**Product**
An automatic wall plastering machine. It strikes off and smooths mortar that another machine has already sprayed on the wall.

**Who needs it**
- Municipal building departments that plaster school halls, depots and fire stations. They buy by tender against fixed figures.
- Plasterers now do this work from scaffolds.

**Work**
- Rooms up to 5 m high, with no more than 200 mm left for hand finishing at floor and ceiling.
- Strip at least 1.3 m wide, full height in 20 s or less.
- Wall plumb within 10 mm over its height and flat within 4 mm under a 2 m straightedge.
- Working loads: 10 kg of surplus mortar, 200 N of drag down the wall, 50 N of push away from it.

**Site**
- Passes openings 3.5 m high and 1.7 m wide, ready to work.
- Mass 240 kg or less; two workers move it without lifting gear.
- Floors up to 1° out of level and 12 mm uneven between the wheels. It must not tip.
- Under a roof, 5 to 40 °C, with mortar splashes and dust.

**Power and safety**
- 48 V battery, to suit the depots' chargers; main drive 750 W at most.
- An 8-hour shift on one charge, at 30 full-height strips an hour.
- One stop button halts everything. Nothing comes down when power fails.
- Whatever suspends the load breaks at no less than five times the greatest pull.

**Volume and cost**
- 200 machines a year.
- Factory cost 9,000 euros or less, as tenders are decided largely on price.

**Maker**
A medium-sized machine builder with machining, sheet metal, welding, coating and assembly. Regular suppliers offer castings, mouldings, forgings, extrusions, gears, springs, circuit boards and standard drives.

**Design reasoning**

**What a 5 m wall asks of a machine that fits a 3.5 m opening**

The blade must work close to a 5 m ceiling, yet the machine has to roll through 3.5 m openings. One fixed 5 m mast fails at the first opening. Three telescoping stages would fold lower than anyone asks, and each stage adds rails, play and bending. Two stages are enough: a fixed one whose plate ends at 2.96 m, and a 3 m moving one that rises 1,815 mm. A carriage climbs another 2,885 mm on the moving stage.

The cutting edge then runs from 164 to 4,864 mm. With the stage down, the ceiling switch's lever is the highest point, at about 3.17 m.

**One mast, not two**

A mast at each end of the blade would hold it better against twist. But a fixed and a moving stage weigh about 50 and 54 kg, so a second pair takes a 226 kg machine past 240 kg. It would also double the rails and need two lifts kept in step. I use one mast in the middle and a 1,500 mm blade, which lies between the 1.3 m strip and the 1.7 m opening.

**Keeping the mast stiff**

The 50 N push acts almost 4.5 m above the mast's foot. The fixed stage is a 210 x 20 mm aluminium plate. Two 25 mm square bars on its back raise its second moment of area from 140,000 to about 690,000 mm⁴. They end below the guide blocks, where the moving stage takes over as support.

Eight size-20 ball guide blocks hold the moving stage, in four rows over 843 mm. The stage is a 6063 extrusion of 200 x 50 mm. At 600 m a year a die pays for itself, and it gives the 9 mm rail seats and a shoulder for the right rail without machining. The left rail has 1 mm of room, so its blocks can run it parallel.

**One rope for both movements**

A second winch for the carriage would add a motor, a worm box and a drive. The cost aim decides against it. One 3.2 mm rope runs from the drum over a sheave in the fixed plate, under one at the stage's foot, over one at its head and down to the carriage.

The lighter load moves first. Carriage, blade and mortar weigh about 24 kg, so with the drag they ask 24 x 9.81 + 200 = 435 N. When the carriage meets the cap, the stage follows, at 78 x 9.81 + 200 = 965 N.

The motor gives 2.4 N m. Through a 20:1 worm box at 78% that is 37.4 N m at the drum, or 1,130 N on the outer rope layer. The stage needs 965 N x 33.1 mm = 32 N m there. The worm box carries 29 N m at 2,800 rpm but 39 N m at 1,400, so the motor runs at 2,550 rpm for the carriage and slows to 1,200 for the stage. The two moves take about 7.4 s and 8.7 s.

With the torque limited to 110%, the greatest pull is on the inner layer: 41.2 N m / 27.6 mm = 1,490 N. The rope breaks at 8.9 kN. The sheaves are 60 mm, or 18.75 rope diameters.

**Setting the mast plumb at every strip**

Screw feet would have to be wound down and up again every 1.5 m. I leave the machine on its wheels and tilt what stands on them, with two self-locking 24 V cylinders and a tilt sensor.

- Roll: the chassis turns on a 25 mm shaft and a stub in line with it, in a bushed hanger and a pillow block. The cylinder gives 2,000 N x 0.198 m = 396 N m. I estimate 190 N m at 3° with the mast out, plus 98 N x 0.75 m = 74 N m for mortar heaped at one end.
- Pitch: the mast turns on a 20 mm pin at its foot, and a strut holds it near the top of the plate. The cylinder gives 3,000 N x 0.276 m = 828 N m. The wall's push asks 50 N x 4.49 m = 224 N m, and I estimate less than 400 N m in any position.

Heels and horns on the mast's cheeks limit the pitch to 5° back and 2° forward, also while the strut is off.

**Four wheels on an uneven floor**

A rigid frame would stand on three wheels. The front beam therefore rocks ±1.5° on the shaft's nose. Over the 532 mm between its castors that takes up 14 mm; under the rear pair, 458 mm apart, it takes up 12 mm. The wheels are pushed by hand; the operator's pair swivel and have foot brakes.

The mast leans its weight towards the wall, so the rear wheels stand 125 mm on the wall's side of their axle tube. That is as near as the lowered trough allows: at the forward stop it passes them by 13 mm. Two steel bars of 50 x 40 mm, welded to the front beam, add 9 kg of ballast where it has the longest lever.

**Blade and carriage**

The carriage embraces the moving stage and runs on two side rails, with one long block on each. Two 6 mm steel arms reach forward to an extruded beam. A ground stainless strip on the beam cuts with its bevelled top edge and smooths with its face. A bent trough behind it catches the surplus.

**Making 200 a year**

Moulds and casting patterns would burden so few machines. Cabinet, brackets and arms are laser-cut and bent, frames are sawn tube welded in jigs, and pins and sheaves are turned. The long mast pieces exceed our mill, so they are drilled in jigs. Guides, castors, cylinders, worm box, motor, battery and drive are bought.

**Power and leads**

A lift takes about 435 N x 2.885 m + 965 N x 1.815 m = 3.0 kJ, or some 1.3 Wh from the battery after losses. A shift of 240 lifts needs about 310 Wh, and the electronics about as much again. The battery holds 48 V x 35 Ah = 1,680 Wh. It stands low and on the operator's side of the rear wheels, where its weight works against tipping.

The ceiling switch's coiled lead is 650 mm closed and stretches to 2,500 mm; it is good for 2,600. The other mast leads hang in bows that allow the whole pitch.

**Assembly and service**

The base frame gets its castors first, then chassis, cylinders and battery. The mast is built as a unit and pinned between the cheeks. The cabinet, with its electrics, is lowered over the chassis and held by four screws. Strut, motor, coiled lead and blade follow. The door opens on all the electrical units.

**Check against the brief**

- Hand-finished bands: met, 136 mm under a 5 m ceiling and 164 mm at the floor, of 200 mm allowed. A stop at the upper switch costs roughly another 12 mm.
- Strip and time: met, 1,500 mm and about 16 s without ramps, for which the 20 s allowed leave 4 s.
- Plumb and flat: flatness missed, else to be tested. I estimate 9 mm of give per 100 N with the blade at the top, so 4.5 mm at 50 N. This is the price of a single mast. Where the push fades within 2 m, the 4.5 mm exceed the 4 mm allowed, so a thicker fixed plate has to be worked out.
- Opening: met, 3.17 m by 1.5 m.
- Mass: open. I estimate about 226 kg with the ballast. Thicker plate, catches and box have 14 kg to share, and their weights are still to be summed. Two workers push it on its castors; the force this takes over a 12 mm step is to be tested.
- Floor: met for 1°, within 3° of roll and 2° of pitch. 12 mm isn't shown: under the rear pair the rocker takes up just that, with nothing to spare for welding tolerance, so its stops have to allow more swing. 12 mm under one rear wheel leans the machine back by 0.6°, so with 1° of floor the mast has to pitch 1.6° forward. A switch at 1.25° would halt it short of plumb; it is set at 1.75°, and the stop is at 2°.
- Tipping: not shown, and to be tested. The sum leaves little to spare on estimated weights, which have to be summed from the parts first. Empty with the mast out, I estimate that it tips towards the wall at 4.5°. With the rear wheels 40 mm further from the wall and no ballast, mortar and drag at the 2° stop would leave nothing to keep it upright on a level floor, and a fall of 1° to the wall takes about 90 N m more. The wheels' place gives 2,370 N x 0.04 m = 95 N m and the ballast 91 N x 0.58 m = 53 N m, so 58 N m are left on that fall. With 12 mm under a front castor as well, which leans the machine another 0.6° to the wall, about 5 N m are left. Thicker plate, catches and box will change this sum, and it has to be done again with them.
- Battery and drive: 48 V and 750 W met; the shift is met by calculation, with about 620 of 1,680 Wh. Whether the depots' chargers suit a LiFePO4 battery has to be asked of the buyer.
- Suspension: met by calculation for the rope and the fixed plate's sheave, else to be tested. The rope has 8.9 / 1.49 = 6.0 times. The sheave's axle is screwed down by its flat ends. With screws 64 mm apart these would see 1,490 N x 23 mm = 34 N m, about 215 MPa, or a third of C45's breaking strength. The screws are 40 mm apart, which cuts this to 1,490 N x 11 mm = 16 N m and 103 MPa, about a sixth. Rope ends, drum shaft and worm box are to be tested.
- Stop and power failure: the button drops the contactor, a spring brake holds the winch and the screws hold the cylinders. To be tested under load.
- Splashes and heat: to be tested. The cabinet is open underneath and at the mast's foot, so the room that battery and electrics share is not weather-tight. The electrics need a closed box that opens through the cabinet's door; its heat is to be worked out. The cylinders' driver chips run close to their limit in a lasting stall, so the controller must cut the current when the Hall encoders stand still.
- Cost: not costed; parts and hours have to be added up against the 9,000 euros before release. The single winch and the lack of moulds and castings serve it.

Other points stay open. No catch holds the carriage if the rope breaks. Carriage and stage each need a sprung catch that grips a rail when the rope goes slack. A blade that jams with more than about 1,300 N lifts the operator's wheels, and at the torque limit the winch pulls nearly as hard. So while the carriage rises, the controller has to hold the torque to 60%: the rope then pulls 22.5 N m / 27.6 mm = 814 N at most, and still 680 N on the outer layer, where the carriage asks 435 N. While the stage rises, the drive has to trip when the torque stays above 100% for 0.2 s. For that moment a jam puts 41 N m on the worm box, above its 39 N m rating, so its maker must confirm that peak or the 110% must come down. The distance to the wall is set only by pushing the machine to its marks. As a 2 m straightedge spans two strips, the machine needs distance sensors.

The model that follows doesn't yet have the thicker plate, the catches, the closed box, the distance sensors, the rocker's wider swing, the cylinders' stall cut-out and these two torque settings, and I won't release it without them.

design.py (build123d, millimetres) builds the pieces and their assembly, and ends with product, the parts list, where each made piece names the folder of its shop programs. Its other words: bodies: what moves as one, the first standing still; joins: how the copies of a body hold; joints: a tree, each at 0 in the pose drawn; stops: copies that meet at the end of a range; loops: pins that close a linkage; couples: gears, screws, belts and cables; rolls: how it runs on the floor; springs: their two ends; cables: drawn only; order: each copy with the way it comes from, and how far; show: about six seconds of the product at work; along: threaded on before the wire is fixed; bends: pressed aside as the other moves; carries: the load of its use; yearly: how many are made in a year; spec: the ratings, loads, sizes and flows of such a product; drives: what moves each axis; tools: tool points with their payload; unit: two parts of one bought reducer or screw. Part 1 of 5:

FILE: design.py
"""X runs along the wall, Y from the cabinet's door towards the wall, Z up from the floor."""
import math
from collections import namedtuple

from build123d import *


RIGHT, LEFT, WALL, USER, UP, DOWN = (1, 0, 0), (-1, 0, 0), (0, 1, 0), (0, -1, 0), (0, 0, 1), (0, 0, -1)
SIDES = (-1, 1)
PITCH = {3: 0.5, 4: 0.7, 5: 0.8, 6: 1.0, 8: 1.25, 10: 1.5, 12: 1.0, 16: 2.0, 22: 1.0}
CORE = {3: 2.5, 4: 3.3, 5: 4.2, 6: 5.0, 8: 6.8, 10: 8.5, 12: 11.0, 16: 14.0}
CLEAR = {3: 3.4, 4: 4.5, 5: 5.5, 6: 6.6, 8: 9.0, 10: 11.0}
CLINCH = {4: (5.4, 7.9, 2), 6: (8.75, 11, 4)}  # self-clinching nuts: hole, body, height
SUNK = {4: 9, 6: 13.5}  # countersinks for ISO 10642 heads
LEAD_IN = 0.5
EDGE_BREAK = 0.3  # on cut edges that a hand meets; plates, panels and sawn ends that are too large to tumble get it by hand
RUN_FIT, BEARING_FIT = 0.08, 0.03  # off the shaft; they leave room for the zinc, and for a pressed bush to close
PRESS_FIT = 0.04  # on the bush
END_PLAY, PIN_PLAY = 0.2, 0.8  # between machined faces, and across welded lugs
CUT_OUT_ROOM = 0.6  # across the cut-outs of lock and touch panel, for the powder coat

# Castors
WHEEL_D, WHEEL_W, TREAD_T, HUB_W, WHEEL_BOLT_D = 200, 48, 18, 56, 12
CASTOR_H, CASTOR_PLATE_T, CASTOR_LEG_T, TRAIL = 245, 6, 4, 45
SWIVEL_X, SWIVEL_Y, SWIVEL_PLATE, SWIVEL_BOLTS = 266, -46, (116, 84), (92, 60)
RIGID_X, RIGID_Y, RIGID_PLATE, RIGID_BOLTS = 229, 510, (62, 124), (38, 100)  # as near the wall as the lowered trough allows
PEDAL_PIN, PEDAL_W, PEDAL_TURN = (-46, -27), 44, 7
PAD_T, WASHER_T = 12, 2.5

# Undercarriage: a base frame of rear axle, two rails and a cross tube carries the roll shaft and, in line with it, the rear stub; the front beam rocks on the shaft's nose
TUBE, TUBE_WALL, TUBE_R = 40, 3, 3
ROLL_Z = CASTOR_H + PAD_T + TUBE / 2
BEAM_L, BEAM_Y = 660, -24
BALLAST, BALLAST_X = (295, 50, 40), 177.5  # flat bars on the beam's front, on each side of the roll shaft's screw
AXLE_L, AXLE_Y = 2 * RIGID_X + RIGID_PLATE[0], 385
BASE_RAIL_X, BASE_RAIL_Y, BASE_CROSS_Y = 190, (20, AXLE_Y - TUBE / 2), 84
SHAFT_D, NOSE_D, SHAFT_TAIL, STUB_L = 25, 20, 5, 95
BOSS_D, BOSS_L = 32, 44
BUSH_D, BUSH_L, BUSH_FLANGE_D, BUSH_FLANGE_T = 26, 20, 30, 2
NOSE_L = BOSS_L + 2 * BUSH_FLANGE_T + 2 * END_PLAY
SHAFT_Y = BEAM_Y - NOSE_L / 2
SHAFT_L = BASE_CROSS_Y + TUBE / 2 + SHAFT_TAIL - SHAFT_Y
END_WASHER_D, END_WASHER_T = 30, 4
ROCKER_STOP_T, ROCKER_STOP_LAP, ROCKER_RANGE = 12, 20, 1.5  # 14 mm of uneven floor between the castors
ROLL_RANGE, PITCH_BACK, PITCH_FORWARD = 3, 5, 2

# Chassis, on a UCP205 pillow block at the rear and a bushed hanger with the same foot at the front
PILLOW_H, PILLOW_BOLTS, PILLOW_BASE = 36.5, 105, (140, 38, 15)
HANGER_T, HANGER_R, HANGER_BORE = 20, 20, 28  # seat of an ISO 3547 wrapped bush 25 x 28 x 20
CHASSIS_Z = ROLL_Z + PILLOW_H + TUBE / 2
DECK_Z = CHASSIS_Z + TUBE / 2
SIDE_TUBE_X, SIDE_TUBE_L = 244, 510
CROSS_Y = (42, 338)
CROSS_L = 2 * SIDE_TUBE_X - TUBE
SIDE_TUBE_Y = CROSS_Y[0] - TUBE / 2 + SIDE_TUBE_L / 2
PORTAL_Y, PORTAL_POST_L, ROLL_POST_L = 152, 380, 250
PORTAL_Z = DECK_Z + PORTAL_POST_L - TUBE / 2
CHEEK_X, CHEEK_T, CHEEK_R, HEEL_Z, HORN_Z, HORN_W = 94, 10, 24, (-69, -52), (80, 100), 20  # heel and horn, from the pitch axis
PIVOT_SHIM_D, PIVOT_SHIM_T = 28, 2  # DIN 988 rings, picked from 1 to 3 thick to suit the welded cheeks
SLEEVE_TUBE_D, SLEEVE_TUBE_WALL, ACCESS_D = 16, 2.5, 12
TRAY_T, TRAY_W, TRAY_NECK_W, TRAY_L, TRAY_LIP = 2, 440, 150, 280, 16
BATTERY, BATTERY_Y = (220, 260, 170), 188
STRAP_W, STRAP_FOOT, STRAP_PAD_T, STRAP_PAD_SQUEEZE, STRAP_SCREW_X, STRAP_Y = 40, 32, 6, 2, 130, 230

# Electric cylinders and their clevises
CYLINDER_L, CYLINDER_EYE_W, CYLINDER_ROD_D, CYLINDER_PIN_D = 255, 20, 20, 10
ROLL_FORCE, PITCH_FORCE = 2000, 3000
CLEVIS_T, CLEVIS_W, CLEVIS_H, CLEVIS_R, CLEVIS_GAP = 6, 32, 26, 13, 20.6
CLEVIS_SPAN = CLEVIS_GAP + 2 * CLEVIS_T
ROLL_FOOT = Vector(SIDE_TUBE_X - TUBE / 2 - CLEVIS_H, AXLE_Y, ROLL_Z + TUBE / 2 + CLEVIS_H)
ROLL_HEAD = ROLL_FOOT + (0, 0, CYLINDER_L)
PIN_HEAD_T, PIN_TAIL = 2.5, 2
CLIP = {8: (16, 1.0), 12: (23, 1.3)}  # DIN 6799, by groove: outside, thickness

# Cabinet
SHEET_T, SHEET_R = 1.5, 1.5
CABINET_W, CABINET_D, CABINET_TOP, SKIRT_Z, SILL_Z = 535, 410, 1100, 255, 297
STEP_D, STEP_Z = 540, 615
RECESS_W, RECESS_Y, RECESS_Z = 300, 340, 366
INSIDE_X = CABINET_W / 2 - SHEET_T
DOOR_W, DOOR_H, DOOR_Z, DOOR_GAP, DOOR_FLANGE, DOOR_SWING = 425, 587, 606, 2.5, 14, 105
JAMB_LAP, JAMB_LIP, JAMB_SET, JAMB_L, GASKET_W, GASKET_T, GASKET_SQUEEZE = 14, 18, 1, 589, 9, 3, 1
JAMB_Y = DOOR_FLANGE + GASKET_T - GASKET_SQUEEZE
HINGE_D, HINGE_L, HINGE_Z = 9, 50, (405, 826)
HINGE_X = -DOOR_W / 2 - DOOR_GAP / 2
HINGE_Y = -HINGE_D / 2
LATCH_X, LATCH_Z, LATCH_FACE, LATCH_CUT, SPINDLE_DZ, SPINDLE_SQUARE = 172, 606, (30, 96), (24, 88), 28, 8
CAM_T, CAM_W, CAM_L, CAM_RAMP, CAM_LAND, CAM_WASHER_T, LATCH_BRACKET_DZ = 3, 18, 38, 20, 1.5, 1.2, 58
HANDLE_X, HANDLE_Z, HANDLE_CENTRES, HANDLE_W, HANDLE_OUT = 243, 860, 300, 30, 66
ANGLE_T, ANGLE_LEG, ANGLE_L = 3, 35, 380  # in the corners, behind the handles
TAB, TAB_Y = (36, 40, 6), (70, 280)
STRUT_SLOT_W, STRUT_SLOT_L, STRUT_SLOT_Y = 44, 90, 180  # behind the console
GAITER_D, GAITER_H, GAITER_WALL, GAITER_FOLDS = 112, 72, 2.5, 3  # over that slot
HATCH_W, HATCH_Y, TONGUE_W, TONGUE_Y = 304, (24, 160), 140, 112  # under the console
TOP_RIB_X, TOP_RIB_T, TOP_RIB_H, TOP_RIB_FLANGE = 40, 3, 20, 25  # they carry the console, on each side of the strut
GLANDS_XY, GLAND_HOLE_D, LOW_GLAND_AT = [(-142, 314), (-142, 288), (-27, 300), (-5, 300)], 12.3, (375, 600)
SOCKET_BOX, SOCKET_BOX_AT, SOCKET_BOX_SCREWS, MOTOR_PLUG_AT = (90, 140, 48), (210, 250), 110, (-18, 36)
MOTOR_LEAD_D, GROMMET_HOLE_D, LEAD_BOW = 12, 18, 125

# Console
CONSOLE_W, CONSOLE_Y, CONSOLE_BACK, CONSOLE_FRONT_H, SLOPE_L, SLOPE = 320, 6, 178, 38, 200, 50
CONSOLE_RIDGE = (CONSOLE_Y + SLOPE_L * math.cos(math.radians(SLOPE)), CONSOLE_FRONT_H + SLOPE_L * math.sin(math.radians(SLOPE)))
CONSOLE_SECTION = [(CONSOLE_Y, 0), (CONSOLE_Y, CONSOLE_FRONT_H), CONSOLE_RIDGE, (CONSOLE_BACK, CONSOLE_RIDGE[1])]
DESK = Plane(origin=(0, CONSOLE_Y, CONSOLE_FRONT_H), x_dir=RIGHT, z_dir=(0, -math.sin(math.radians(SLOPE)), math.cos(math.radians(SLOPE))))
NOTCH_DEPTH = 10
WELL_W, WELL_FOOT_Y, WELL_UP, WELL_KNEE = 120, 120, 184, 22  # the strut stands in a well in the console's back
SCREEN_BEZEL, SCREEN_CUT, SCREEN_GLASS, SCREEN_DEPTH, SCREEN_UP = (214, 148), (192, 138), (158, 92), 28, 100  # cut-out of a 7-inch panel
BUTTON_D, BUTTON_X, BUTTON_UP = 22, 133, (48, 100, 152)  # IEC 60947-5-1 panel holes

# Electrical plate, and where its units lie on it as (x, z, screw spacing), all in sight of the door
PANEL, PANEL_Z, PANEL_STUDS, PANEL_SPACER_L = (440, 400, 2), 742, (240, 370), 15
PANEL_Y = RECESS_Y - SHEET_T - PANEL_SPACER_L - PANEL[2]
UNITS = {"Servo drive": (160, 77, 160), "Braking resistor": (75, 77, 160), "Converter": (-125, -20, 80), "Isolator": (-160, -130, 76),
         "Control fuse": (-105, -130, 84), "Main fuse": (-55, -130, 84), "Contactor": (55, -125, 80), "Charging socket": (170, -125, 60)}
UNIT_FOOT_T = 2
BOARD, BOARD_AT, BOARD_SCREWS, STANDOFF_L = (200, 120, 1.6), (-105, 97), (190, 110), 10
BUTTON_JOBS = ["raise", "lower", "level", "start", "reset"]
BOARD_PLUGS = {"supply": (-80, -50), "roll": (-25, -50), "pitch": (22, -50), "coil": (50, -50), "drive": (75, -50),
               "tilt": (-80, 51), "ceiling": (-64, 51), "home": (-49, 51), "top": (-32, 51), "slack": (-17, 51), "panel": (14, 51),
               **{job: (28 + 10 * k, 51) for k, job in enumerate(BUTTON_JOBS)}, "stop": (82, 51)}
BOARD_POSTS = [(i * BOARD_SCREWS[0] / 2, j * BOARD_SCREWS[1] / 2) for i in (-1, 0, 1) for j in SIDES]

# Fixed stage
MAST_W, MAST_T, MAST_Y, MAST_FOOT_Z, MAST_L = 210, 20, 420, 300, 2660
MAST_TOP = MAST_FOOT_Z + MAST_L
BLOCK_ROWS = (2078, 2377, 2644, 2921)
MAST_RIB, MAST_RIB_TOP, MAST_RIB_END, MAST_RIB_PITCH, MAST_RIB_SCREWS = 25, 2036, 28, 125, 13  # square bars on the plate's back, up to the first blocks
MAST_RIB_X, MAST_RIB_L = (MAST_W - MAST_RIB) / 2, 2 * MAST_RIB_END + (MAST_RIB_SCREWS - 1) * MAST_RIB_PITCH
GUIDE_PAD_Z, GUIDE_PAD_L, GUIDE_PAD_GAP, GUIDE_PAD_MITRE, GUIDE_PAD_SCREW_Z = 345, 50, 0.3, 60, (12, 38)  # the lowered stage bears on them
SPACER_TUBE_D, PAD_WASHER = 12, (18, 1.6)  # steel spacers take the screws' pull off the plastic
LUG_W, LUG_H, LUG_R, LUG_BASE, LUG_BASE_T, LUG_SCREWS = 24, 36, 19, 78, 12, 60
DOWEL_D, DOWEL_L, DOWEL_OUT, LUG_DOWELS = 6, 24, 8, 28  # in the foot lugs
DOWEL_SLOT_L = 8  # the lower dowel locates a lug; the upper one only clocks it, in a slot
PITCH_AT = Vector(0, MAST_Y - LUG_H, 375)
FOOT_LUG_X = CHEEK_X - END_PLAY - PIVOT_SHIM_T - BUSH_FLANGE_T - LUG_W / 2
PITCH_PIN_L = 2 * (CHEEK_X + CHEEK_T) - END_PLAY
STRUT_TOP, STRUT_LUG_X, STRUT_PIN_D = Vector(0, MAST_Y - LUG_H, 2710), 38, 16
STRUT_FOOT = Vector(0, PORTAL_Y, PORTAL_Z + TUBE / 2 + CLEVIS_H)
STRUT_WAY = (STRUT_TOP - STRUT_FOOT).normalized()
STRUT_PIN_L = 2 * STRUT_LUG_X + LUG_W - 2 * END_PLAY
STRUT_D, STRUT_WALL, STRUT_THREAD, PLUG_HEAD_T, PLUG_L = 32, 2, 16, 5, 25
ROD_END_W, ROD_END_D, ROD_END_L, ROD_END_RING_W, ROD_END_BALL_D, LOCK_NUT_T = 21, 42, 66, 15, 28.6, 8
STRUT_L = 1655
REST_W, REST_T, REST_R, REST_L, REST_TOP, REST_LIP, REST_DEPTH = 50, 4, 4, 202, 3050, 36, 30
REST_SCREW_Z = (2875, 2930, 2980, 3020)
STOP_BLOCK, STOP_BLOCK_X = (20, 25, 44), 41  # between rope and rail
BUFFER_D, BUFFER_H, BUFFER_STUD_L = 20, 15, 10
REST_BUFFER_D, REST_BUFFER_STUD_L = 25, 20  # it bears the lowered stage alone
SENSOR, SENSOR_AT, SENSOR_SCREWS, SENSOR_FOOT_H = (44, 24, 74), (-88, 2058), 48, 7
SWITCH_D, SWITCH_L, SWITCH_GAP, SWITCH_NUT = 12, 50, 2, (17, 4)  # M12 x 1 barrels
TOP_SWITCH_AT = (-38, 1868)  # it looks through the plate at the foot plate's tongue
HOME_Z, HOME_BRACKET, HOME_SCREW_X, HOME_SCREWS = 540, (60, 30, 3), -95, 16  # that switch looks at the edge of the carriage's left arm
SLACK_SWITCH, SLACK_SWITCH_AT, SLACK_SCREW_Z = (24, 18, 50), (-21, 2410), (8, 24)
SLACK_SPINDLE, SLACK_LEVER_L, SLACK_ROLLER_D, SLACK_LEAN, SLACK_TRAVEL = Vector(12, -9, 40), 42, 12, 16, 18
FACE_CLIP_X, FACE_CLIP_Z = -26, (2250, 1910)  # on that switch's lead

# Linear guides: HGR20 rail, HGW20 flanged blocks
RAIL_W, RAIL_H, RAIL_L, RAIL_PITCH, RAIL_END, RAIL_CBORE, RAIL_X = 20, 17.5, 3000, 60, 45, (9.5, 8.5), 62.5
BLOCK_W, BLOCK_H, BLOCK_L, LONG_BLOCK_L, BLOCK_SCREWS, BLOCK_FLANGE_T, BLOCK_CLEAR = 63, 30, 77.5, 92, (53, 40), 10, 4.6
RAIL_HOLE_Z = [RAIL_END + k * RAIL_PITCH for k in range(int((RAIL_L - RAIL_END) / RAIL_PITCH) + 1)]

# Moving stage
STAGE_W, STAGE_D, STAGE_WALL, STAGE_SEAT, STAGE_GAP, STAGE_Z = 200, 50, 4.5, 9, 76, 1880
STAGE_Y = MAST_Y + MAST_T + BLOCK_H
STAGE_TOP = STAGE_Z + RAIL_L
RIB_W, RIB_H, NOTCH_H, NOTCH_R = 4, 3, 74, 8
RAIL_FLOAT = 1  # the right rail lies against its shoulder; the left one has room to be run parallel by its blocks
ROPE_EYE_D, ROPE_EYE_WIRE_D, ROPE_EYE_STUD_L, ROPE_EYE_DROP = 11, 3.5, 6, 90
PORTS = [(s * x, y) for s in SIDES for x, y in ((93, 7), (45, 43))]
END_PLATE_T, CAP_W, FOOT_W, CAP_Y, FOOT_Y, FOOT_EAR_Y, END_PLATE_BACK = 15, 264, 270, 425, 445, 471, 552
FOOT_TONGUE_W = 150  # between the ribs
CEILING_SWITCH_AT, CEILING_SWITCH_SCREWS = (-90, 442), 44

# Winch: size-40 worm box, and a 90 mm frame servo motor with an 83 mm pilot, a 104 mm bolt circle and a 14 mm shaft
GEARBOX_W, GEARBOX_H, GEARBOX_FOOT, GEARBOX_CENTRES, GEARBOX_SCREWS, GEARBOX_FLANGE, GEARBOX_FLANGE_Z, SLEEVE_L = 71, 100, 50, 40, (60, 70), 96, 70, 78
WINCH_AT = Vector(66, MAST_Y - GEARBOX_FOOT, 1995)
MOTOR_D, MOTOR_L, MOTOR_FLANGE, MOTOR_FLANGE_T, MOTOR_SCREWS, MOTOR_PILOT_D, MOTOR_SHAFT_D, MOTOR_KEY_W = 88, 195, 90, 10, 104 / math.sqrt(2), 83, 14, 5
MOTOR_RPM, MOTOR_TORQUE, TORQUE_LIMIT, WORM_RATIO, WORM_EFFICIENCY = 2550, 2.4, 1.1, 20, 0.78  # speed and torque limit as the servo drive is set
DRUM_D, DRUM_CORE_D, DRUM_W, DRUM_FLANGE_T, DRUM_HUB_D, DRUM_HUB_L = 86, 52, 33, 4.5, 30, 6
DRUM_L = DRUM_W + 2 * DRUM_FLANGE_T + DRUM_HUB_L
DRUM_X = WINCH_AT.X - SLEEVE_L / 2 - DRUM_L
DRUM_SHAFT_D, DRUM_SHAFT_HEAD_D, DRUM_SHAFT_HEAD_T = 18, 24, 3
KEY_W, KEY_L, KEYWAY_DEPTH, HUB_KEYWAY_DEPTH = 6, 40, 3.5, 2.8  # DIN 6885 keys 6 x 6
DRUM_SHAFT_L = DRUM_L + SLEEVE_L - 0.5
KEY_Z = (DRUM_L / 2, DRUM_L + SLEEVE_L / 2)
ROPE_D, ROPE_LAYERS, ROPE_TURNS, ROPE_ANCHOR_R = 3.2, 3, 10, 29  # 1/8 inch rope
WOUND_W = ROPE_TURNS * ROPE_D
WOUND_D = DRUM_CORE_D + ROPE_D + (ROPE_LAYERS - 1) * ROPE_D * math.sqrt(3)

# Sheaves of over 18 rope diameters, on 6202 bearings
SHEAVE_PITCH_D, SHEAVE_D, SHEAVE_W, SHEAVE_LIP_D, GROOVE_R, GROOVE_ANGLE = 60, 66, 14, 30, 1.7, 45
BEARING_BORE, BEARING_D, BEARING_W, BEARING_RACE_D, BEARING_GRIP = 15, 35, 11, 21.4, 0.02  # the seat is N7, as for a turning outer ring
SHEAVE_ROOM, SPACER_D = 18, 20
SPACER_L = (SHEAVE_ROOM - BEARING_W - END_PLAY) / 2
FORK_W, FORK_BASE_T, FORK_H, FORK_OVER, FORK_SCREWS, FORK_R = 30, 10, 44, 14, 16, 3
SLOT_SHEAVE_AT, SLOT_L = Vector(0, MAST_Y, 2557), SHEAVE_D + 4  # the slot's end, like the forks' base, keeps the rope in its groove
SLOT_W = SHEAVE_ROOM + 0.5  # its walls are laser-cut, the forks' are milled
SLOT_AXLE_L, SLOT_AXLE_END_T, SLOT_AXLE_SCREWS = 60, 6, 40
ROPE_Y = STAGE_Y - 8
FOOT_SHEAVE_AT = Vector(-6, ROPE_Y, STAGE_Z + FORK_H)
HEAD_SHEAVE_AT = Vector(0, ROPE_Y + SHEAVE_PITCH_D / 2, STAGE_TOP - FORK_H)

# Carriage and blade; heights are from the carriage's underside
CARRIAGE_Z, CARRIAGE_BLOCK_Z = 4780, 46
SIDE_RAIL_Y = STAGE_Y + STAGE_D / 2
ARM_X, ARM_T, ARM_R, ARM_H, ARM_Y, ARM_TIP_H, ARM_FLANGE_END = STAGE_W / 2 + BLOCK_H, 6, 8, 94, 459, 33, 250
BRIDGE_Y, BRIDGE_T, BRIDGE_SCREW_Z, BRIDGE_BUFFER_X = 530, 20, (20, 65), 70
BRIDGE_H = STAGE_TOP - BUFFER_H - CARRIAGE_Z
SHIM_T = 0.5  # picked from 0.2 to 0.8 to suit the width of the extrusion
BRIDGE_X = ARM_X - SHIM_T
ROPE_LUG, ROPE_LUG_SCREWS, FERRULE = (34, 25, 20), 20, (9, 11)
BLADE_L, BLADE_Y, BLADE_BEAM, BLADE_WALL, BLADE_SEAT = 1500, 750, (25, 72), 4, 8  # the beam's section
BLADE_SCREW_Z, BLADE_SCREW_X, ARM_SCREW_X, STRIP_SCREW_Z, STRIP_SCREWS, STRIP_PITCH = 17, (230, 465, 700), (180, 230), 50, 10, 160
STRIP_T, STRIP_H, STRIP_BEVEL, STRIP_LAND = 4, 84, 40, 0.5
TROUGH_T, TROUGH_R, TROUGH_Y, TROUGH_TOP, TROUGH_FLOOR, TROUGH_KNEE_Y, TROUGH_RIDGE = 2, 3, 632, 118, 36, 690, 66

# Travel
EXTENSION = STAGE_TOP - BUFFER_H - REST_TOP
CARRIAGE_TRAVEL = CARRIAGE_Z - BUFFER_H - STAGE_Z

# Coiled lead to the ceiling switch; its tails lie in P-clips on the fixed plate's edge and the cap's front
COIL_D, COIL_WIRE_D = 15, 4.5
COIL_Z, COIL_TURNS = (2325, 4825), 144  # long enough to spring back from full height, and still taut with the stage down
P_CLIP_T, P_CLIP_W, P_CLIP_SPACER_L, P_CLIP_Z = 1, 10, 20, (2295, STAGE_TOP + END_PLATE_T / 2)
P_CLIP_R = COIL_WIRE_D / 2 + P_CLIP_T
TAIL_X, TAIL_Y = -MAST_W / 2 - P_CLIP_SPACER_L - P_CLIP_R, CAP_Y - P_CLIP_R
P_CLIP_REACH = MAST_Y + MAST_T / 2 - TAIL_Y


# ---------------------------------------------------------------- holes and outlines

Bore = namedtuple("Bore", "at along d depth kind blind cbore csk", defaults=("drill", False, None, 0))


def clearance(at, along, size, depth, cbore=None, csk=0):
    return Bore(Vector(at), Vector(along), CLEAR[size], depth, "drill", False, cbore, csk)


def tapped(at, along, size, depth, blind=False, csk=0):
    return Bore(Vector(at), Vector(along), size, depth, "tap", blind, csk=csk)


def reamed(at, along, d, depth, blind=False):
    return Bore(Vector(at), Vector(along), d, depth, "ream", blind, csk=d + 2 * LEAD_IN)


def drilled(at, along, d, depth):
    return Bore(Vector(at), Vector(along), d, depth)


def pilot_d(hole):
    """The drill that goes before a tap or a reamer."""
    return CORE[hole.d] if hole.kind == "tap" else hole.d - 0.2 if hole.kind == "ream" else hole.d


def pilot_depth(hole):
    """Full-diameter depth of that drill in a blind hole."""
    return hole.depth + (3 * PITCH[hole.d] if hole.kind == "tap" else 1.5)


def grid(a, b):
    return [(i * a / 2, j * b / 2) for i in SIDES for j in SIDES]


def facing(at, z_dir, x_dir=None):
    return Location(Plane(origin=at, z_dir=z_dir, x_dir=x_dir))


def outline(corners):
    """A face through corners (u, v) or (u, v, radius)."""
    points, arcs = [Vector(c[0], c[1]) for c in corners], []
    for k, corner in enumerate(corners):
        p, radius = points[k], corner[2] if len(corner) > 2 else 0
        a, b = (points[k - 1] - p).normalized(), (points[(k + 1) % len(points)] - p).normalized()
        half = math.radians(a.get_angle(b)) / 2
        reach = radius / math.tan(half)
        arcs.append((p + a * reach, p + (a + b).normalized() * (radius / math.sin(half) - radius) if radius else None, p + b * reach))
    edges = []
    for (start, middle, end), after in zip(arcs, arcs[1:] + arcs[:1]):
        if middle is not None:
            edges.append(Edge.make_three_point_arc(start, middle, end))
        if (after[0] - end).length > 1e-6:
            edges.append(Edge.make_line(end, after[0]))
    face = Face(Wire(edges))
    return face if face.normal_at().Z > 0 else -face


def beside(path, t, r):
    """Both faces of a bent sheet: the given line, and the one t to its left, each with its bend radii."""
    points, near, far = [Vector(*p) for p in path], [], []
    for k, p in enumerate(points):
        a = (p - points[k - 1] if k else points[1] - p).normalized()
        b = (points[k + 1] - p).normalized() if k < len(points) - 1 else a
        turn, left = a.cross(b).Z, Vector(-a.Y - b.Y, a.X + b.X) / (1 + a.dot(b))
        radii = (0, 0) if abs(turn) < 1e-9 else (r + t, r) if turn > 0 else (r, r + t)
        near.append((p.X, p.Y, radii[0]))
        far.append((p.X + t * left.X, p.Y + t * left.Y, radii[1]))
    return near, far


def folded(path, t, r):
    near, far = beside(path, t, r)
    return near + far[::-1]


def pad(corners, plane, start, end, mode=Mode.ADD):
    """Extrudes an outline along its plane's normal."""
    extrude(plane.offset(start) * outline(corners), end - start, dir=plane.z_dir, mode=mode)


def turned(half_section, at=Location(), mode=Mode.ADD):
    """Revolves (radius, z) corners about the Z axis of at."""
    revolve(at * (Plane.XZ * outline(half_section)), Axis.Z.located(at), mode=mode)


def block(x, y, z, mode=Mode.ADD):
    """A box between three pairs of coordinates."""
    with Locations((sum(x) / 2, sum(y) / 2, sum(z) / 2)):
        Box(abs(x[1] - x[0]), abs(y[1] - y[0]), abs(z[1] - z[0]), mode=mode)


def rod(d, length, *spots, mode=Mode.ADD):
    """Cylinders that start at the given places and run along their Z."""
    with Locations(*spots or [Location()]):
        Cylinder(d / 2, length, align=(Align.CENTER, Align.CENTER, Align.MIN), mode=mode)


def across(width):
    return -width / 2, width / 2


def drill(holes):
    """Cuts holes with their counterbores, countersinks and, below blind ones, the pilot hole."""
    for form in dict.fromkeys(h[2:] for h in holes):
        alike = [h for h in holes if h[2:] == form]
        h, r = alike[0], alike[0].d / 2
        mouth = [(h.cbore[0] / 2, 0), (h.cbore[0] / 2, h.cbore[1]), (r, h.cbore[1])] if h.cbore else [(h.csk / 2, 0), (r, h.csk / 2 - r)] if h.csk else [(r, 0)]
        floor = [(r, h.depth), (0, h.depth)]
        if h.blind:
            core = pilot_d(h) / 2
            floor = [(r, h.depth), (core, h.depth), (core, pilot_depth(h)), (0, pilot_depth(h) + 0.6 * core)]
        tool = Solid.revolve(Plane.XZ * outline([(0, 0), *mouth, *floor]), 360, Axis.Z)
        with Locations(*[facing(h.at, h.along) for h in alike]):
            add(tool, mode=Mode.SUBTRACT)


def cut_edges(sheet, t):
    """The square edges that the laser leaves along both faces of a sheet t thick."""
    normals = {}
    for face in sheet.faces():
        for edge in face.edges():
            normals.setdefault(edge, []).append(face.normal_at(edge @ 0.5))
    return [edge for edge, n in normals.items() if abs(n[0].dot(n[-1])) < 0.5 and abs(edge.length - t) > 1e-3]


def threads(holes):
    return [{"male": False, "d": h.d, "pitch": PITCH[h.d], "from": list(h.at), "to": list(h.at + h.along * h.depth)} for h in holes if h.kind == "tap"]


def male(d, start, end):
    return [{"male": True, "d": d, "pitch": PITCH[d], "from": list(start), "to": list(end)}]


XZ = Plane(origin=(0, 0, 0), x_dir=RIGHT, z_dir=USER)


def square_tube(length, plane, holes=()):
    with BuildPart() as tube:
        with BuildSketch(plane):
            RectangleRounded(TUBE, TUBE, TUBE_R)
            Rectangle(TUBE - 2 * TUBE_WALL, TUBE - 2 * TUBE_WALL, mode=Mode.SUBTRACT)
        extrude(amount=length / 2, both=True)
        drill(holes)
    return tube.part


def turned_piece(half_section, holes=()):
    with BuildPart() as piece:
        turned(half_section)
        drill(holes)
    return piece.part


def ring(bore, d, length, edge=0.0):
    """Half section of a ring from z = 0, with chamfers of edge."""
    r, R = bore / 2, d / 2
    if not edge:
        return [(r, 0), (R, 0), (R, length), (r, length)]
    return [(r, edge), (r + edge, 0), (R - edge, 0), (R, edge), (R, length - edge), (R - edge, length), (r + edge, length), (r, length - edge)]


# ---------------------------------------------------------------- undercarriage

AXLE_HOLES = [drilled((0, -TUBE / 2, 0), WALL, SHAFT_D, TUBE)]
BEAM_HOLES = [drilled((0, -TUBE / 2, 0), WALL, BOSS_D, TUBE)]
SWIVEL_PAD_HOLES = [tapped((x, y, 0), UP, 10, PAD_T) for x, y in grid(*SWIVEL_BOLTS)]
RIGID_PAD_HOLES = [tapped((x, y, 0), UP, 10, PAD_T) for x, y in grid(*RIGID_BOLTS)]
SHAFT_HOLES = [tapped((0, 0, 0), UP, 8, 16, blind=True)]
CLEVIS_HOLES = [reamed((0, CLEVIS_H, CLEVIS_T / 2), DOWN, CYLINDER_PIN_D, CLEVIS_T)]
BASE_RAIL_L, BASE_CROSS_L = BASE_RAIL_Y[1] - BASE_RAIL_Y[0], 2 * BASE_RAIL_X - TUBE


def make_axle_tube():
    return square_tube(AXLE_L, Plane.YZ, AXLE_HOLES)


def make_base_rail():
    return square_tube(BASE_RAIL_L, XZ)


def make_base_cross_tube():
    return square_tube(BASE_CROSS_L, Plane.YZ, AXLE_HOLES)


def make_front_beam():
    return square_tube(BEAM_L, Plane.YZ, BEAM_HOLES)


def make_ballast_bar():
    """Keeps the machine from tipping towards the wall."""
    with BuildPart() as bar:
        block(*map(across, BALLAST))
    return bar.part


def make_swivel_pad():
    with BuildPart() as plate:
        pad([(x, y, 6) for x, y in rectangle(*SWIVEL_PLATE)], Plane.XY, 0, PAD_T)
        drill(SWIVEL_PAD_HOLES)
    return plate.part


def rectangle(a, b):
    return [(-a / 2, -b / 2), (a / 2, -b / 2), (a / 2, b / 2), (-a / 2, b / 2)]


def make_rigid_pad():
    x, front, back = RIGID_PLATE[0] / 2, AXLE_Y - TUBE / 2 - RIGID_Y, RIGID_PLATE[1] / 2
    with BuildPart() as plate:
        pad([(-x, front, 3), (x, front, 3), (x, back, 6), (-x, back, 6)], Plane.XY, 0, PAD_T)
        drill(RIGID_PAD_HOLES)
    return plate.part


def roll_shaft_section():
    nose, body, c = (NOSE_D - RUN_FIT) / 2, (SHAFT_D - BEARING_FIT) / 2, LEAD_IN
    return [(0, 0), (nose - c, 0), (nose, c), (nose, NOSE_L), (body - c, NOSE_L), (body, NOSE_L + c), (body, SHAFT_L - c), (body - c, SHAFT_L), (0, SHAFT_L)]


def make_roll_shaft():
    return turned_piece(roll_shaft_section(), SHAFT_HOLES)


def rear_stub_section():
    r, c = (SHAFT_D - BEARING_FIT) / 2, LEAD_IN
    return [(0, 0), (r - c, 0), (r, c), (r, STUB_L - c), (r - c, STUB_L), (0, STUB_L)]


def make_rear_stub():
    """Seat of the UCP205."""
    return turned_piece(rear_stub_section())


def beam_boss_section():
    return ring(BUSH_D, BOSS_D - 0.1, BOSS_L, LEAD_IN)


def make_beam_boss():
    return turned_piece(beam_boss_section())


def bush_section():
    """z = 0 is the face of the flange that bears on the housing."""
    r, R, rim, c = NOSE_D / 2, (BUSH_D + PRESS_FIT) / 2, BUSH_FLANGE_D / 2, LEAD_IN
    return [(r, -BUSH_FLANGE_T + c), (r + c, -BUSH_FLANGE_T), (rim - EDGE_BREAK, -BUSH_FLANGE_T), (rim, EDGE_BREAK - BUSH_FLANGE_T), (rim, 0), (R, 0),
            (R, BUSH_L - c), (R - c, BUSH_L), (r + c, BUSH_L), (r, BUSH_L - c)]


def make_bush():
    return turned_piece(bush_section())


def make_end_washer():
    with BuildPart() as washer:
        rod(END_WASHER_D, END_WASHER_T)
        drill([clearance((0, 0, 0), UP, 8, END_WASHER_T)])
    return washer.part


def make_rocker_stop():
    """A finger on the beam's back that passes under the sill and into the mouth of a base rail, whose upper wall ends the beam's swing."""
    mouth, inside, turn = BASE_RAIL_Y[0] - BEAM_Y - TUBE / 2, TUBE / 2 - TUBE_WALL, math.radians(ROCKER_RANGE)
    top, tip = (inside - (BASE_RAIL_X + ROCKER_STOP_T / 2) * math.sin(turn)) / math.cos(turn), mouth + ROCKER_STOP_LAP
    with BuildPart() as stop:
        pad([(0, -inside), (mouth - 16, -inside, 4), (mouth - 4, -8, 4), (tip, -8, 3), (tip, top, 3), (mouth - 6, top, 4), (mouth - 14, 2, 4), (0, 2)], Plane.YZ, *across(ROCKER_STOP_T))
    return stop.part


def make_clevis_lug():
    with BuildPart() as lug:
        with BuildSketch():
            with Locations((0, CLEVIS_H)):
                Circle(CLEVIS_R)
                Rectangle(2 * CLEVIS_R, CLEVIS_H, align=(Align.CENTER, Align.MAX))
            Trapezoid(CLEVIS_W, CLEVIS_W / 4, 65, align=(Align.CENTER, Align.MIN))
        extrude(amount=CLEVIS_T / 2, both=True)
        drill(CLEVIS_HOLES)
    return lug.part


def clip_pin_section(d, span, groove_d, head_d, fit=RUN_FIT):
    """A headed pin from z = 0 through span, with a groove for a DIN 6799 clip."""
    r, c, start = (d - fit) / 2, LEAD_IN, span + PIN_PLAY
    end = start + CLIP[groove_d][1] + 0.05
    return [(0, -PIN_HEAD_T), (head_d / 2 - c, -PIN_HEAD_T), (head_d / 2, c - PIN_HEAD_T), (head_d / 2, 0), (r, 0), (r, start), (groove_d / 2, start), (groove_d / 2, end),
            (r, end), (r, end + PIN_TAIL - c), (r - c, end + PIN_TAIL), (0, end + PIN_TAIL)]


CYLINDER_PIN = (CYLINDER_PIN_D, CLEVIS_SPAN, 8, 15, BEARING_FIT)
SHEAVE_PIN = (BEARING_BORE, FORK_W, 12, 19, BEARING_FIT)


def make_cylinder_pin():
    return turned_piece(clip_pin_section(*CYLINDER_PIN))


def make_sheave_pin():
    return turned_piece(clip_pin_section(*SHEAVE_PIN))


def screw_pin_section(d, length, head_d):
    """A headed pin from z = 0, whose end is tapped for an end washer."""
    r, c = (d - RUN_FIT) / 2, LEAD_IN
    return [(0, -END_WASHER_T), (head_d / 2 - c, -END_WASHER_T), (head_d / 2, c - END_WASHER_T), (head_d / 2, 0), (r, 0), (r, length - c), (r - c, length), (0, length)]


def screw_pin_holes(length):
    return [tapped((0, 0, length), DOWN, 8, 16, blind=True, csk=10)]


PITCH_PIN = (NOSE_D, PITCH_PIN_L, BUSH_D)
STRUT_PIN = (STRUT_PIN_D, STRUT_PIN_L, BUSH_D - 2)


def make_pitch_pin():
    return turned_piece(screw_pin_section(*PITCH_PIN), screw_pin_holes(PITCH_PIN_L))


def make_strut_pin():
    """Its screw clamps the rod end's ball between the two strut bushes, so that the joint has no play."""
    return turned_piece(screw_pin_section(*STRUT_PIN), screw_pin_holes(STRUT_PIN_L))


# ---------------------------------------------------------------- chassis

TAB_SCREW_HOLES = [clearance((0, y - SIDE_TUBE_Y, TUBE / 2 - TUBE_WALL), UP, 6, TUBE_WALL) for y in TAB_Y]
SIDE_TUBE_HOLES = [h for y in TAB_Y for h in (drilled((0, y - SIDE_TUBE_Y, -TUBE / 2), UP, ACCESS_D, TUBE_WALL), clearance((0, y - SIDE_TUBE_Y, TUBE / 2), DOWN, 6, TUBE_WALL))]
CROSS_TUBE_HOLES = [drilled((s * PILLOW_BOLTS / 2, 0, TUBE / 2), DOWN, SLEEVE_TUBE_D + 0.1, TUBE) for s in SIDES]
CHEEK_HOLES = [reamed((-CHEEK_T / 2, 0, 0), RIGHT, NOSE_D, CHEEK_T)]
HANGER_BORES = [reamed((0, -HANGER_T / 2, 0), WALL, HANGER_BORE, HANGER_T)]
HANGER_HOLES = [clearance((s * PILLOW_BOLTS / 2, 0, PILLOW_H), DOWN, 10, PILLOW_BASE[2]) for s in SIDES]
STRAP_H = BATTERY[2] + STRAP_PAD_T - STRAP_PAD_SQUEEZE


def make_side_tube():
    return square_tube(SIDE_TUBE_L, XZ, SIDE_TUBE_HOLES)


def make_cross_tube():
    return square_tube(CROSS_L, Plane.YZ, CROSS_TUBE_HOLES)


def make_bolt_sleeve():
    """Keeps a pillow block's bolt from crushing the cross tube."""
    return turned_piece(ring(SLEEVE_TUBE_D - 2 * SLEEVE_TUBE_WALL, SLEEVE_TUBE_D, TUBE))


def make_front_hanger(stock=0):
    """Its origin is on the roll shaft. The blank has stock on the face that bears the cross tube."""
    x, foot = PILLOW_BASE[0] / 2, PILLOW_H - PILLOW_BASE[2]
    half = [(x, PILLOW_H + stock), (x, foot, 3), (HANGER_R, foot, 8), (HANGER_R, -HANGER_R, HANGER_R)]
    with BuildPart() as hanger:
        pad(half + [(-c[0], *c[1:]) for c in half[::-1]], XZ, *across(HANGER_T))
        drill(HANGER_BORES + HANGER_HOLES)
    return hanger.part


def make_portal_tube():
    return square_tube(CROSS_L, Plane.YZ)


def make_portal_post():
    return square_tube(PORTAL_POST_L, Plane.XY)


def make_roll_post():
    return square_tube(ROLL_POST_L, Plane.XY)


def mast_face(pitch, z):
    """The point of the fixed plate's face at the height z, both from the pitch axis."""
    turn = math.radians(pitch)
    return LUG_H / math.cos(turn) + z * math.tan(turn), z


def make_mast_cheek():
    """Hooks over the rear cross tube; its origin is on the pitch axis. The fixed plate meets its heel at one end of the pitch and its horn at the other, with or without the strut."""
    back, deck, front = CROSS_Y[1] + TUBE / 2 - PITCH_AT.Y, DECK_Z - PITCH_AT.Z, RECESS_Y + 3 - PITCH_AT.Y
    heel, horn = [mast_face(PITCH_FORWARD, z) for z in HEEL_Z], [mast_face(-PITCH_BACK, z) for z in HORN_Z]
    with BuildPart() as cheek:
        pad([(front, deck), (back, deck), (back, deck - TUBE + TUBE_R), *heel, *horn, (horn[1][0] - HORN_W, HORN_Z[1], 8), (front, CHEEK_R / 2, CHEEK_R)], Plane.YZ, *across(CHEEK_T))
        drill(CHEEK_HOLES)
    return cheek.part


def make_battery_tray():
    x, front, back = TRAY_W / 2, CROSS_Y[0] - TUBE / 2, CROSS_Y[1] + TUBE / 2
    with BuildPart() as tray:
        pad(folded([(-x, TRAY_LIP), (-x, 0), (x, 0), (x, TRAY_LIP)], TRAY_T, TRAY_T), XZ, -front - TRAY_L, -front)
        neck, root = TRAY_NECK_W / 2, front + TRAY_L
        pad([(-neck - 20, root), (neck + 20, root), (neck, root + 15), (neck, back, 5), (-neck, back, 5), (-neck, root + 15)], Plane.XY, 0, TRAY_T)
        drill([clearance((s * PILLOW_BOLTS / 2, y, 0), UP, 10, TRAY_T) for s in SIDES for y in CROSS_Y])
        drill([drilled((s * STRAP_SCREW_X, STRAP_Y, 0), UP, CLINCH[6][0], TRAY_T) for s in SIDES])
    return tray.part


def make_battery_strap():
    x = BATTERY[0] / 2 + 1
    with BuildPart() as strap:
        pad(folded([(-x - STRAP_FOOT, 0), (-x, 0), (-x, STRAP_H), (x, STRAP_H), (x, 0), (x + STRAP_FOOT, 0)], TRAY_T, TRAY_T), XZ, *across(STRAP_W))
        drill([clearance((s * STRAP_SCREW_X, 0, 0), UP, 6, TRAY_T) for s in SIDES])
    return strap.part


def make_strap_pad():
    with BuildPart() as foam:
        block(across(BATTERY[0] - 20), across(STRAP_W), (0, STRAP_PAD_T))
    return foam.part


# ---------------------------------------------------------------- cabinet; its panels have their origin on the floor, under the middle of the front

OPENING_W, OPENING_H = DOOR_W + 2 * DOOR_GAP, DOOR_H + 2 * DOOR_GAP
UNDER_TOP = CABINET_TOP - SHEET_T
HANDLE_HOLES = [clearance((s * HANDLE_X, SHEET_T, HANDLE_Z + k * HANDLE_CENTRES / 2), USER, 8, SHEET_T) for s in SIDES for k in SIDES]
ANGLE_HOLES = [clearance((HANDLE_X - INSIDE_X, ANGLE_T, s * HANDLE_CENTRES / 2), USER, 8, ANGLE_T) for s in SIDES]
BOX_HOLES = [clearance((SOCKET_BOX_AT[0], SOCKET_BOX_AT[1] + s * SOCKET_BOX_SCREWS / 2, UNDER_TOP), UP, 4, SHEET_T) for s in SIDES]
MOTOR_PLUG_XY = (SOCKET_BOX_AT[0] + MOTOR_PLUG_AT[0], SOCKET_BOX_AT[1] + MOTOR_PLUG_AT[1])
LOW_GLAND = Vector(-RECESS_W / 2, *LOW_GLAND_AT)
TAB_HOLES = [tapped((SIDE_TUBE_X - INSIDE_X, 0, 0), UP, 6, TAB[2])]
PANEL_HOLES = [drilled((x, 0, z + s * span / 2), WALL, CLINCH[4][0], PANEL[2]) for x, z, span in UNITS.values() for s in SIDES]
CAM_Y = JAMB_Y + SHEET_T

def make_cabinet_wrap(deburred=True):
    """The front and the right side."""
    x = CABINET_W / 2
    with BuildPart() as wrap:
        pad(folded([(-x, 0), (x, 0), (x, STEP_D)], SHEET_T, SHEET_R), Plane.XY, SKIRT_Z, CABINET_TOP)
        block((-x, x), (CABINET_D, STEP_D), (STEP_Z, CABINET_TOP), Mode.SUBTRACT)
        block((-x, x), (0, 10), (SKIRT_Z, SILL_Z), Mode.SUBTRACT)
        pad([(u, DOOR_Z + v, 2) for u, v in rectangle(OPENING_W, OPENING_H)], XZ, -SHEET_T, 0, Mode.SUBTRACT)
        if deburred:
            chamfer(cut_edges(wrap.part, SHEET_T), EDGE_BREAK)
        drill(HANDLE_HOLES)
    return wrap.part


def make_cabinet_side(deburred=True):
    # The left side is welded on at the corner, as the brake can't close so deep a U
    with BuildPart() as side:
        pad([(10, SKIRT_Z), (STEP_D, SKIRT_Z), (STEP_D, STEP_Z), (CABINET_D, STEP_Z), (CABINET_D, CABINET_TOP), (SHEET_T, CABINET_TOP), (SHEET_T, SILL_Z), (10, SILL_Z)],
            Plane.YZ, -CABINET_W / 2, -INSIDE_X)
        if deburred:
            chamfer(cut_edges(side.part, SHEET_T), EDGE_BREAK)
    return side.part


def make_cabinet_top(deburred=True):
    recess, hatch, tongue = RECESS_W / 2, HATCH_W / 2, TONGUE_W / 2
    with BuildPart() as top:
        pad([(-INSIDE_X, SHEET_T, SHEET_R), (INSIDE_X, SHEET_T, SHEET_R), (INSIDE_X, CABINET_D), (recess, CABINET_D), (recess, RECESS_Y, SHEET_R),
             (-recess, RECESS_Y, SHEET_R), (-recess, CABINET_D), (-INSIDE_X, CABINET_D)], Plane.XY, UNDER_TOP, CABINET_TOP)
        half = [(hatch, HATCH_Y[0], 8), (hatch, HATCH_Y[1], 8), (tongue, HATCH_Y[1], 8), (tongue, TONGUE_Y, 8)]
        pad(half + [(-u, v, r) for u, v, r in half[::-1]], Plane.XY, UNDER_TOP, CABINET_TOP, Mode.SUBTRACT)
        pad([(u, STRUT_SLOT_Y + v, 20) for u, v in rectangle(STRUT_SLOT_W, STRUT_SLOT_L)], Plane.XY, UNDER_TOP, CABINET_TOP, Mode.SUBTRACT)
        if deburred:
            chamfer(cut_edges(top.part, SHEET_T), EDGE_BREAK)
        drill(BOX_HOLES + [drilled((*MOTOR_PLUG_XY, UNDER_TOP), UP, GROMMET_HOLE_D, SHEET_T)] + [drilled((*at, UNDER_TOP), UP, GLAND_HOLE_D, SHEET_T) for at in GLANDS_XY])
    return top.part


def make_top_rib():
    """Its flanges lie against the front and the back; its origin is the middle of its upper edge."""
    y = RECESS_Y / 2 - SHEET_T
    with BuildPart() as rib:
        pad(folded([(TOP_RIB_FLANGE, y), (0, y), (0, -y), (TOP_RIB_FLANGE, -y)], TOP_RIB_T, TOP_RIB_T), Plane.XY, -TOP_RIB_H, 0)
    return rib.part


def make_cabinet_back(deburred=True):
    x = RECESS_W / 2
    with BuildPart() as back:
        pad(folded([(x, STEP_D), (x, RECESS_Y), (-x, RECESS_Y), (-x, STEP_D)], SHEET_T, SHEET_R), Plane.XY, RECESS_Z, UNDER_TOP)
        block(across(CABINET_W), (CABINET_D, STEP_D), (STEP_Z, CABINET_TOP), Mode.SUBTRACT)
        if deburred:
            chamfer(cut_edges(back.part, SHEET_T), EDGE_BREAK)
        drill([drilled((u, RECESS_Y, PANEL_Z + v), USER, 6, SHEET_T) for u, v in grid(*PANEL_STUDS)] + [drilled(LOW_GLAND, LEFT, GLAND_HOLE_D, SHEET_T)])
    return back.part


STEP_COVER_W = INSIDE_X - RECESS_W / 2 - SHEET_T


def make_step_cover(deburred=True):
    with BuildPart() as cover:
        # It ends above the rigid castors' pads, with room for the roll
        pad(folded([(STEP_D, SILL_Z), (STEP_D, STEP_Z), (CABINET_D, STEP_Z), (CABINET_D, UNDER_TOP)], SHEET_T, SHEET_R), Plane.YZ, *across(STEP_COVER_W))
        if deburred:
            chamfer(cut_edges(cover.part, SHEET_T), EDGE_BREAK)
    return cover.part


def make_corner_angle():
    """Carries a handle's screws; its origin is in the cabinet's inner corner."""
    with BuildPart() as angle:
        pad(folded([(-ANGLE_LEG, 0), (0, 0), (0, ANGLE_LEG)], ANGLE_T, ANGLE_T), Plane.XY, *across(ANGLE_L))
        drill(ANGLE_HOLES)
    return angle.part


def make_cabinet_tab():
    with BuildPart() as tab:
        pad([(0, -TAB[1] / 2), (0, TAB[1] / 2), (-TAB[0], TAB[1] / 2, 6), (-TAB[0], -TAB[1] / 2, 6)], Plane.XY, 0, TAB[2])
        drill(TAB_HOLES)
    return tab.part


def make_console_hood(deburred=True):
    slot, notch = STRUT_SLOT_W / 2, SLOPE_L - NOTCH_DEPTH
    with BuildPart() as hood:
        pad(folded(CONSOLE_SECTION[::-1], SHEET_T, SHEET_R), Plane.YZ, *across(CONSOLE_W))
        block((-slot, slot), (CONSOLE_RIDGE[0], CONSOLE_BACK), (0, CONSOLE_RIDGE[1]), Mode.SUBTRACT)
        pad([(-slot, SLOPE_L), (-slot, SLOPE_L - 3), (0, notch - 3, 30), (slot, SLOPE_L - 3), (slot, SLOPE_L)], DESK, -SHEET_T - 1, 0, Mode.SUBTRACT)
        pad([(u, SCREEN_UP + v, 1) for u, v in rectangle(*(size + CUT_OUT_ROOM for size in SCREEN_CUT))], DESK, -SHEET_T, 0, Mode.SUBTRACT)
        if deburred:
            chamfer(cut_edges(hood.part, SHEET_T), EDGE_BREAK)
        drill([drilled(DESK.from_local_coords((s * BUTTON_X, up)), -DESK.z_dir, BUTTON_D + 0.3, SHEET_T) for s in SIDES for up in BUTTON_UP])
    return hood.part


def make_console_cheek():
    with BuildPart() as cheek:
        pad([*beside(CONSOLE_SECTION[::-1], SHEET_T, SHEET_R)[1], (CONSOLE_BACK, 0)], Plane.YZ, *across(SHEET_T))
    return cheek.part


CONSOLE_BACK_W = (CONSOLE_W - WELL_W) / 2 - 2 * SHEET_T


def behind_desk(up, depth):
    p = DESK.from_local_coords((0, up, -depth))
    return p.Y, p.Z


WELL_SECTION = [(WELL_FOOT_Y, 0), behind_desk(WELL_UP, WELL_KNEE), behind_desk(WELL_UP, SHEET_T)]


def make_console_back():
    """One on each side of the well."""
    with BuildPart() as back:
        block(across(CONSOLE_BACK_W), (CONSOLE_BACK - SHEET_T, CONSOLE_BACK), (0, CONSOLE_RIDGE[1] - SHEET_T))
    return back.part


def make_well_front():
    """Shuts the console off from the strut; its knee passes behind the touch panel."""
    with BuildPart() as front:
        pad(folded(WELL_SECTION, SHEET_T, SHEET_R), Plane.YZ, *across(WELL_W))
    return front.part


def make_well_side():
    roof, front = beside(CONSOLE_SECTION[::-1], SHEET_T, SHEET_R)[1], beside(WELL_SECTION, 2 * SHEET_T, SHEET_R)[1]
    with BuildPart() as side:
        pad([*roof[:2], *front[:0:-1], (front[0][0], 0), (CONSOLE_BACK, 0)], Plane.YZ, *across(SHEET_T))
    return side.part


def make_door():
    """A shallow pan with open corners; its origin is the middle of its face."""
    x, z, corner = DOOR_W / 2, DOOR_H / 2, 2 * (SHEET_T + SHEET_R) + 1
    with BuildPart() as door:
        pad(folded([(-x, DOOR_FLANGE), (-x, 0), (x, 0), (x, DOOR_FLANGE)], SHEET_T, SHEET_R), Plane.XY, *across(DOOR_H - corner))
        pad(folded([(DOOR_FLANGE, z), (0, z), (0, -z), (DOOR_FLANGE, -z)], SHEET_T, SHEET_R), Plane.YZ, *across(DOOR_W - corner))
        pad([(LATCH_X + u, LATCH_Z - DOOR_Z + v, 2) for u, v in rectangle(*(size + CUT_OUT_ROOM for size in LATCH_CUT))], XZ, -SHEET_T, 0, Mode.SUBTRACT)
    return door.part


def jamb_section():
    """0 is the edge of the door opening."""
    return folded([(-JAMB_LIP, JAMB_Y), (JAMB_SET, JAMB_Y), (JAMB_SET, SHEET_T), (JAMB_SET + JAMB_LAP, SHEET_T)], SHEET_T, SHEET_R)


def make_door_jamb():
    with BuildPart() as jamb:
        pad(jamb_section(), Plane.XY, *across(JAMB_L))
    return jamb.part


def make_door_lintel():
    """The jambs' section, over the door; its lip is cut back to fit between theirs."""
    end = OPENING_W / 2 + JAMB_SET + SHEET_T
    with BuildPart() as lintel:
        pad(jamb_section(), Plane.XY, -end, end)
        for s in SIDES:
            block((-JAMB_LIP, JAMB_LAP), (JAMB_Y - 2 * SHEET_R, 2 * JAMB_Y), (s * (OPENING_W / 2 - JAMB_LIP), s * end), Mode.SUBTRACT)
    return lintel.part


def make_latch_cam():
    """The ramp on its leading edge draws the door against the gasket."""
    lead = CAM_W / 2 - (CAM_T - CAM_LAND) / math.tan(math.radians(CAM_RAMP))
    with BuildPart() as cam:
        pad([(-CAM_W / 2, -CAM_W / 2, 8), (CAM_L, -CAM_W / 2, 6), (CAM_L, CAM_W / 2, 6), (-CAM_W / 2, CAM_W / 2, 8)], XZ, -CAM_T, 0)
        pad([(0, lead), (CAM_T - CAM_LAND, CAM_W / 2), (0, CAM_W / 2)], Plane.YZ, -CAM_W, CAM_L, Mode.SUBTRACT)
        pad(rectangle(SPINDLE_SQUARE + 0.2, SPINDLE_SQUARE + 0.2), XZ, -CAM_T, 0, Mode.SUBTRACT)
    return cam.part


def make_electrical_plate():
    with BuildPart() as plate:
        pad([(u, v, 6) for u, v in rectangle(*PANEL[:2])], XZ, -PANEL[2], 0)
        drill(PANEL_HOLES + [clearance((u, 0, v), WALL, 6, PANEL[2]) for u, v in grid(*PANEL_STUDS)] + STANDOFF_HOLES)
    return plate.part


STANDOFF_HOLES = [drilled((BOARD_AT[0] + u, 0, BOARD_AT[1] + v), WALL, 4.2, PANEL[2]) for u, v in BOARD_POSTS]
BOARD_HOLES = [drilled((u, v, BOARD[2]), DOWN, 3.2, BOARD[2]) for u, v in BOARD_POSTS]


def make_controller_board():
    with BuildPart() as board:
        pad(rectangle(*BOARD[:2]), Plane.XY, 0, BOARD[2])
        drill(BOARD_HOLES)
    return board.part


# ---------------------------------------------------------------- fixed stage; the plate's origin is on the floor, under the middle of its face

LUG_SPOTS = [(s * x, z) for x, z in ((FOOT_LUG_X, PITCH_AT.Z), (STRUT_LUG_X, STRUT_TOP.Z)) for s in SIDES]
STOP_BLOCK_Z = STAGE_Z + BUFFER_H
STOP_BLOCK_SCREW_Z = (23, 36)
BLOCK_SCREW_HOLES = [clearance((s * RAIL_X + u, 0, z + v), WALL, 6, MAST_T) for z in BLOCK_ROWS for s in SIDES for u, v in grid(*BLOCK_SCREWS)]
GEARBOX_SCREW_HOLES = [clearance((WINCH_AT.X + u, MAST_T, WINCH_AT.Z + v), USER, 6, MAST_T, csk=SUNK[6]) for u, v in grid(*GEARBOX_SCREWS)]
MAST_RIB_HOLES = [clearance((0, MAST_RIB, -MAST_RIB_END - k * MAST_RIB_PITCH), USER, 6, MAST_RIB, csk=SUNK[6]) for k in range(MAST_RIB_SCREWS)]
GUIDE_PAD_T = BLOCK_H - GUIDE_PAD_GAP
GUIDE_PAD_HOLES = [Bore(Vector(0, GUIDE_PAD_T, z), Vector(USER), SPACER_TUBE_D, GUIDE_PAD_T, cbore=(PAD_WASHER[0] + 1, GUIDE_PAD_T - PANEL_SPACER_L)) for z in GUIDE_PAD_SCREW_Z]
MAST_DOWEL_HOLES = [reamed((x, 0, z + s * LUG_DOWELS / 2), WALL, DOWEL_D, MAST_T) for x, z in LUG_SPOTS[:2] for s in SIDES]
HOME_X = -ARM_X - ARM_T / 2
HOME_BRACKET_HOLES = [clearance((HOME_SCREW_X, -HOME_BRACKET[2], s * HOME_SCREWS / 2), WALL, 4, HOME_BRACKET[2]) for s in SIDES]
MAST_FACE_THREADS = [
    *[tapped((x, 0, z + s * LUG_SCREWS / 2), WALL, 8, MAST_T) for x, z in LUG_SPOTS for s in SIDES],
    *[tapped((s * SLOT_AXLE_SCREWS / 2, 0, SLOT_SHEAVE_AT.Z), WALL, 6, MAST_T) for s in SIDES],
    *[tapped((0, 0, z), WALL, 6, MAST_T) for z in REST_SCREW_Z[:2]],
    *[tapped((SENSOR_AT[0] + 3, 0, SENSOR_AT[1] + s * SENSOR_SCREWS / 2), WALL, 4, 10, blind=True) for s in SIDES],
    *[tapped((HOME_SCREW_X, 0, HOME_Z + s * HOME_SCREWS / 2), WALL, 4, 10, blind=True) for s in SIDES],
    *[tapped((SLACK_SWITCH_AT[0], 0, SLACK_SWITCH_AT[1] + z), WALL, 4, 13, blind=True) for z in SLACK_SCREW_Z],
    *[tapped((FACE_CLIP_X + P_CLIP_REACH, 0, z), WALL, 4, 10, blind=True) for z in FACE_CLIP_Z],
    tapped((TOP_SWITCH_AT[0], 0, TOP_SWITCH_AT[1]), WALL, SWITCH_D, MAST_T)]
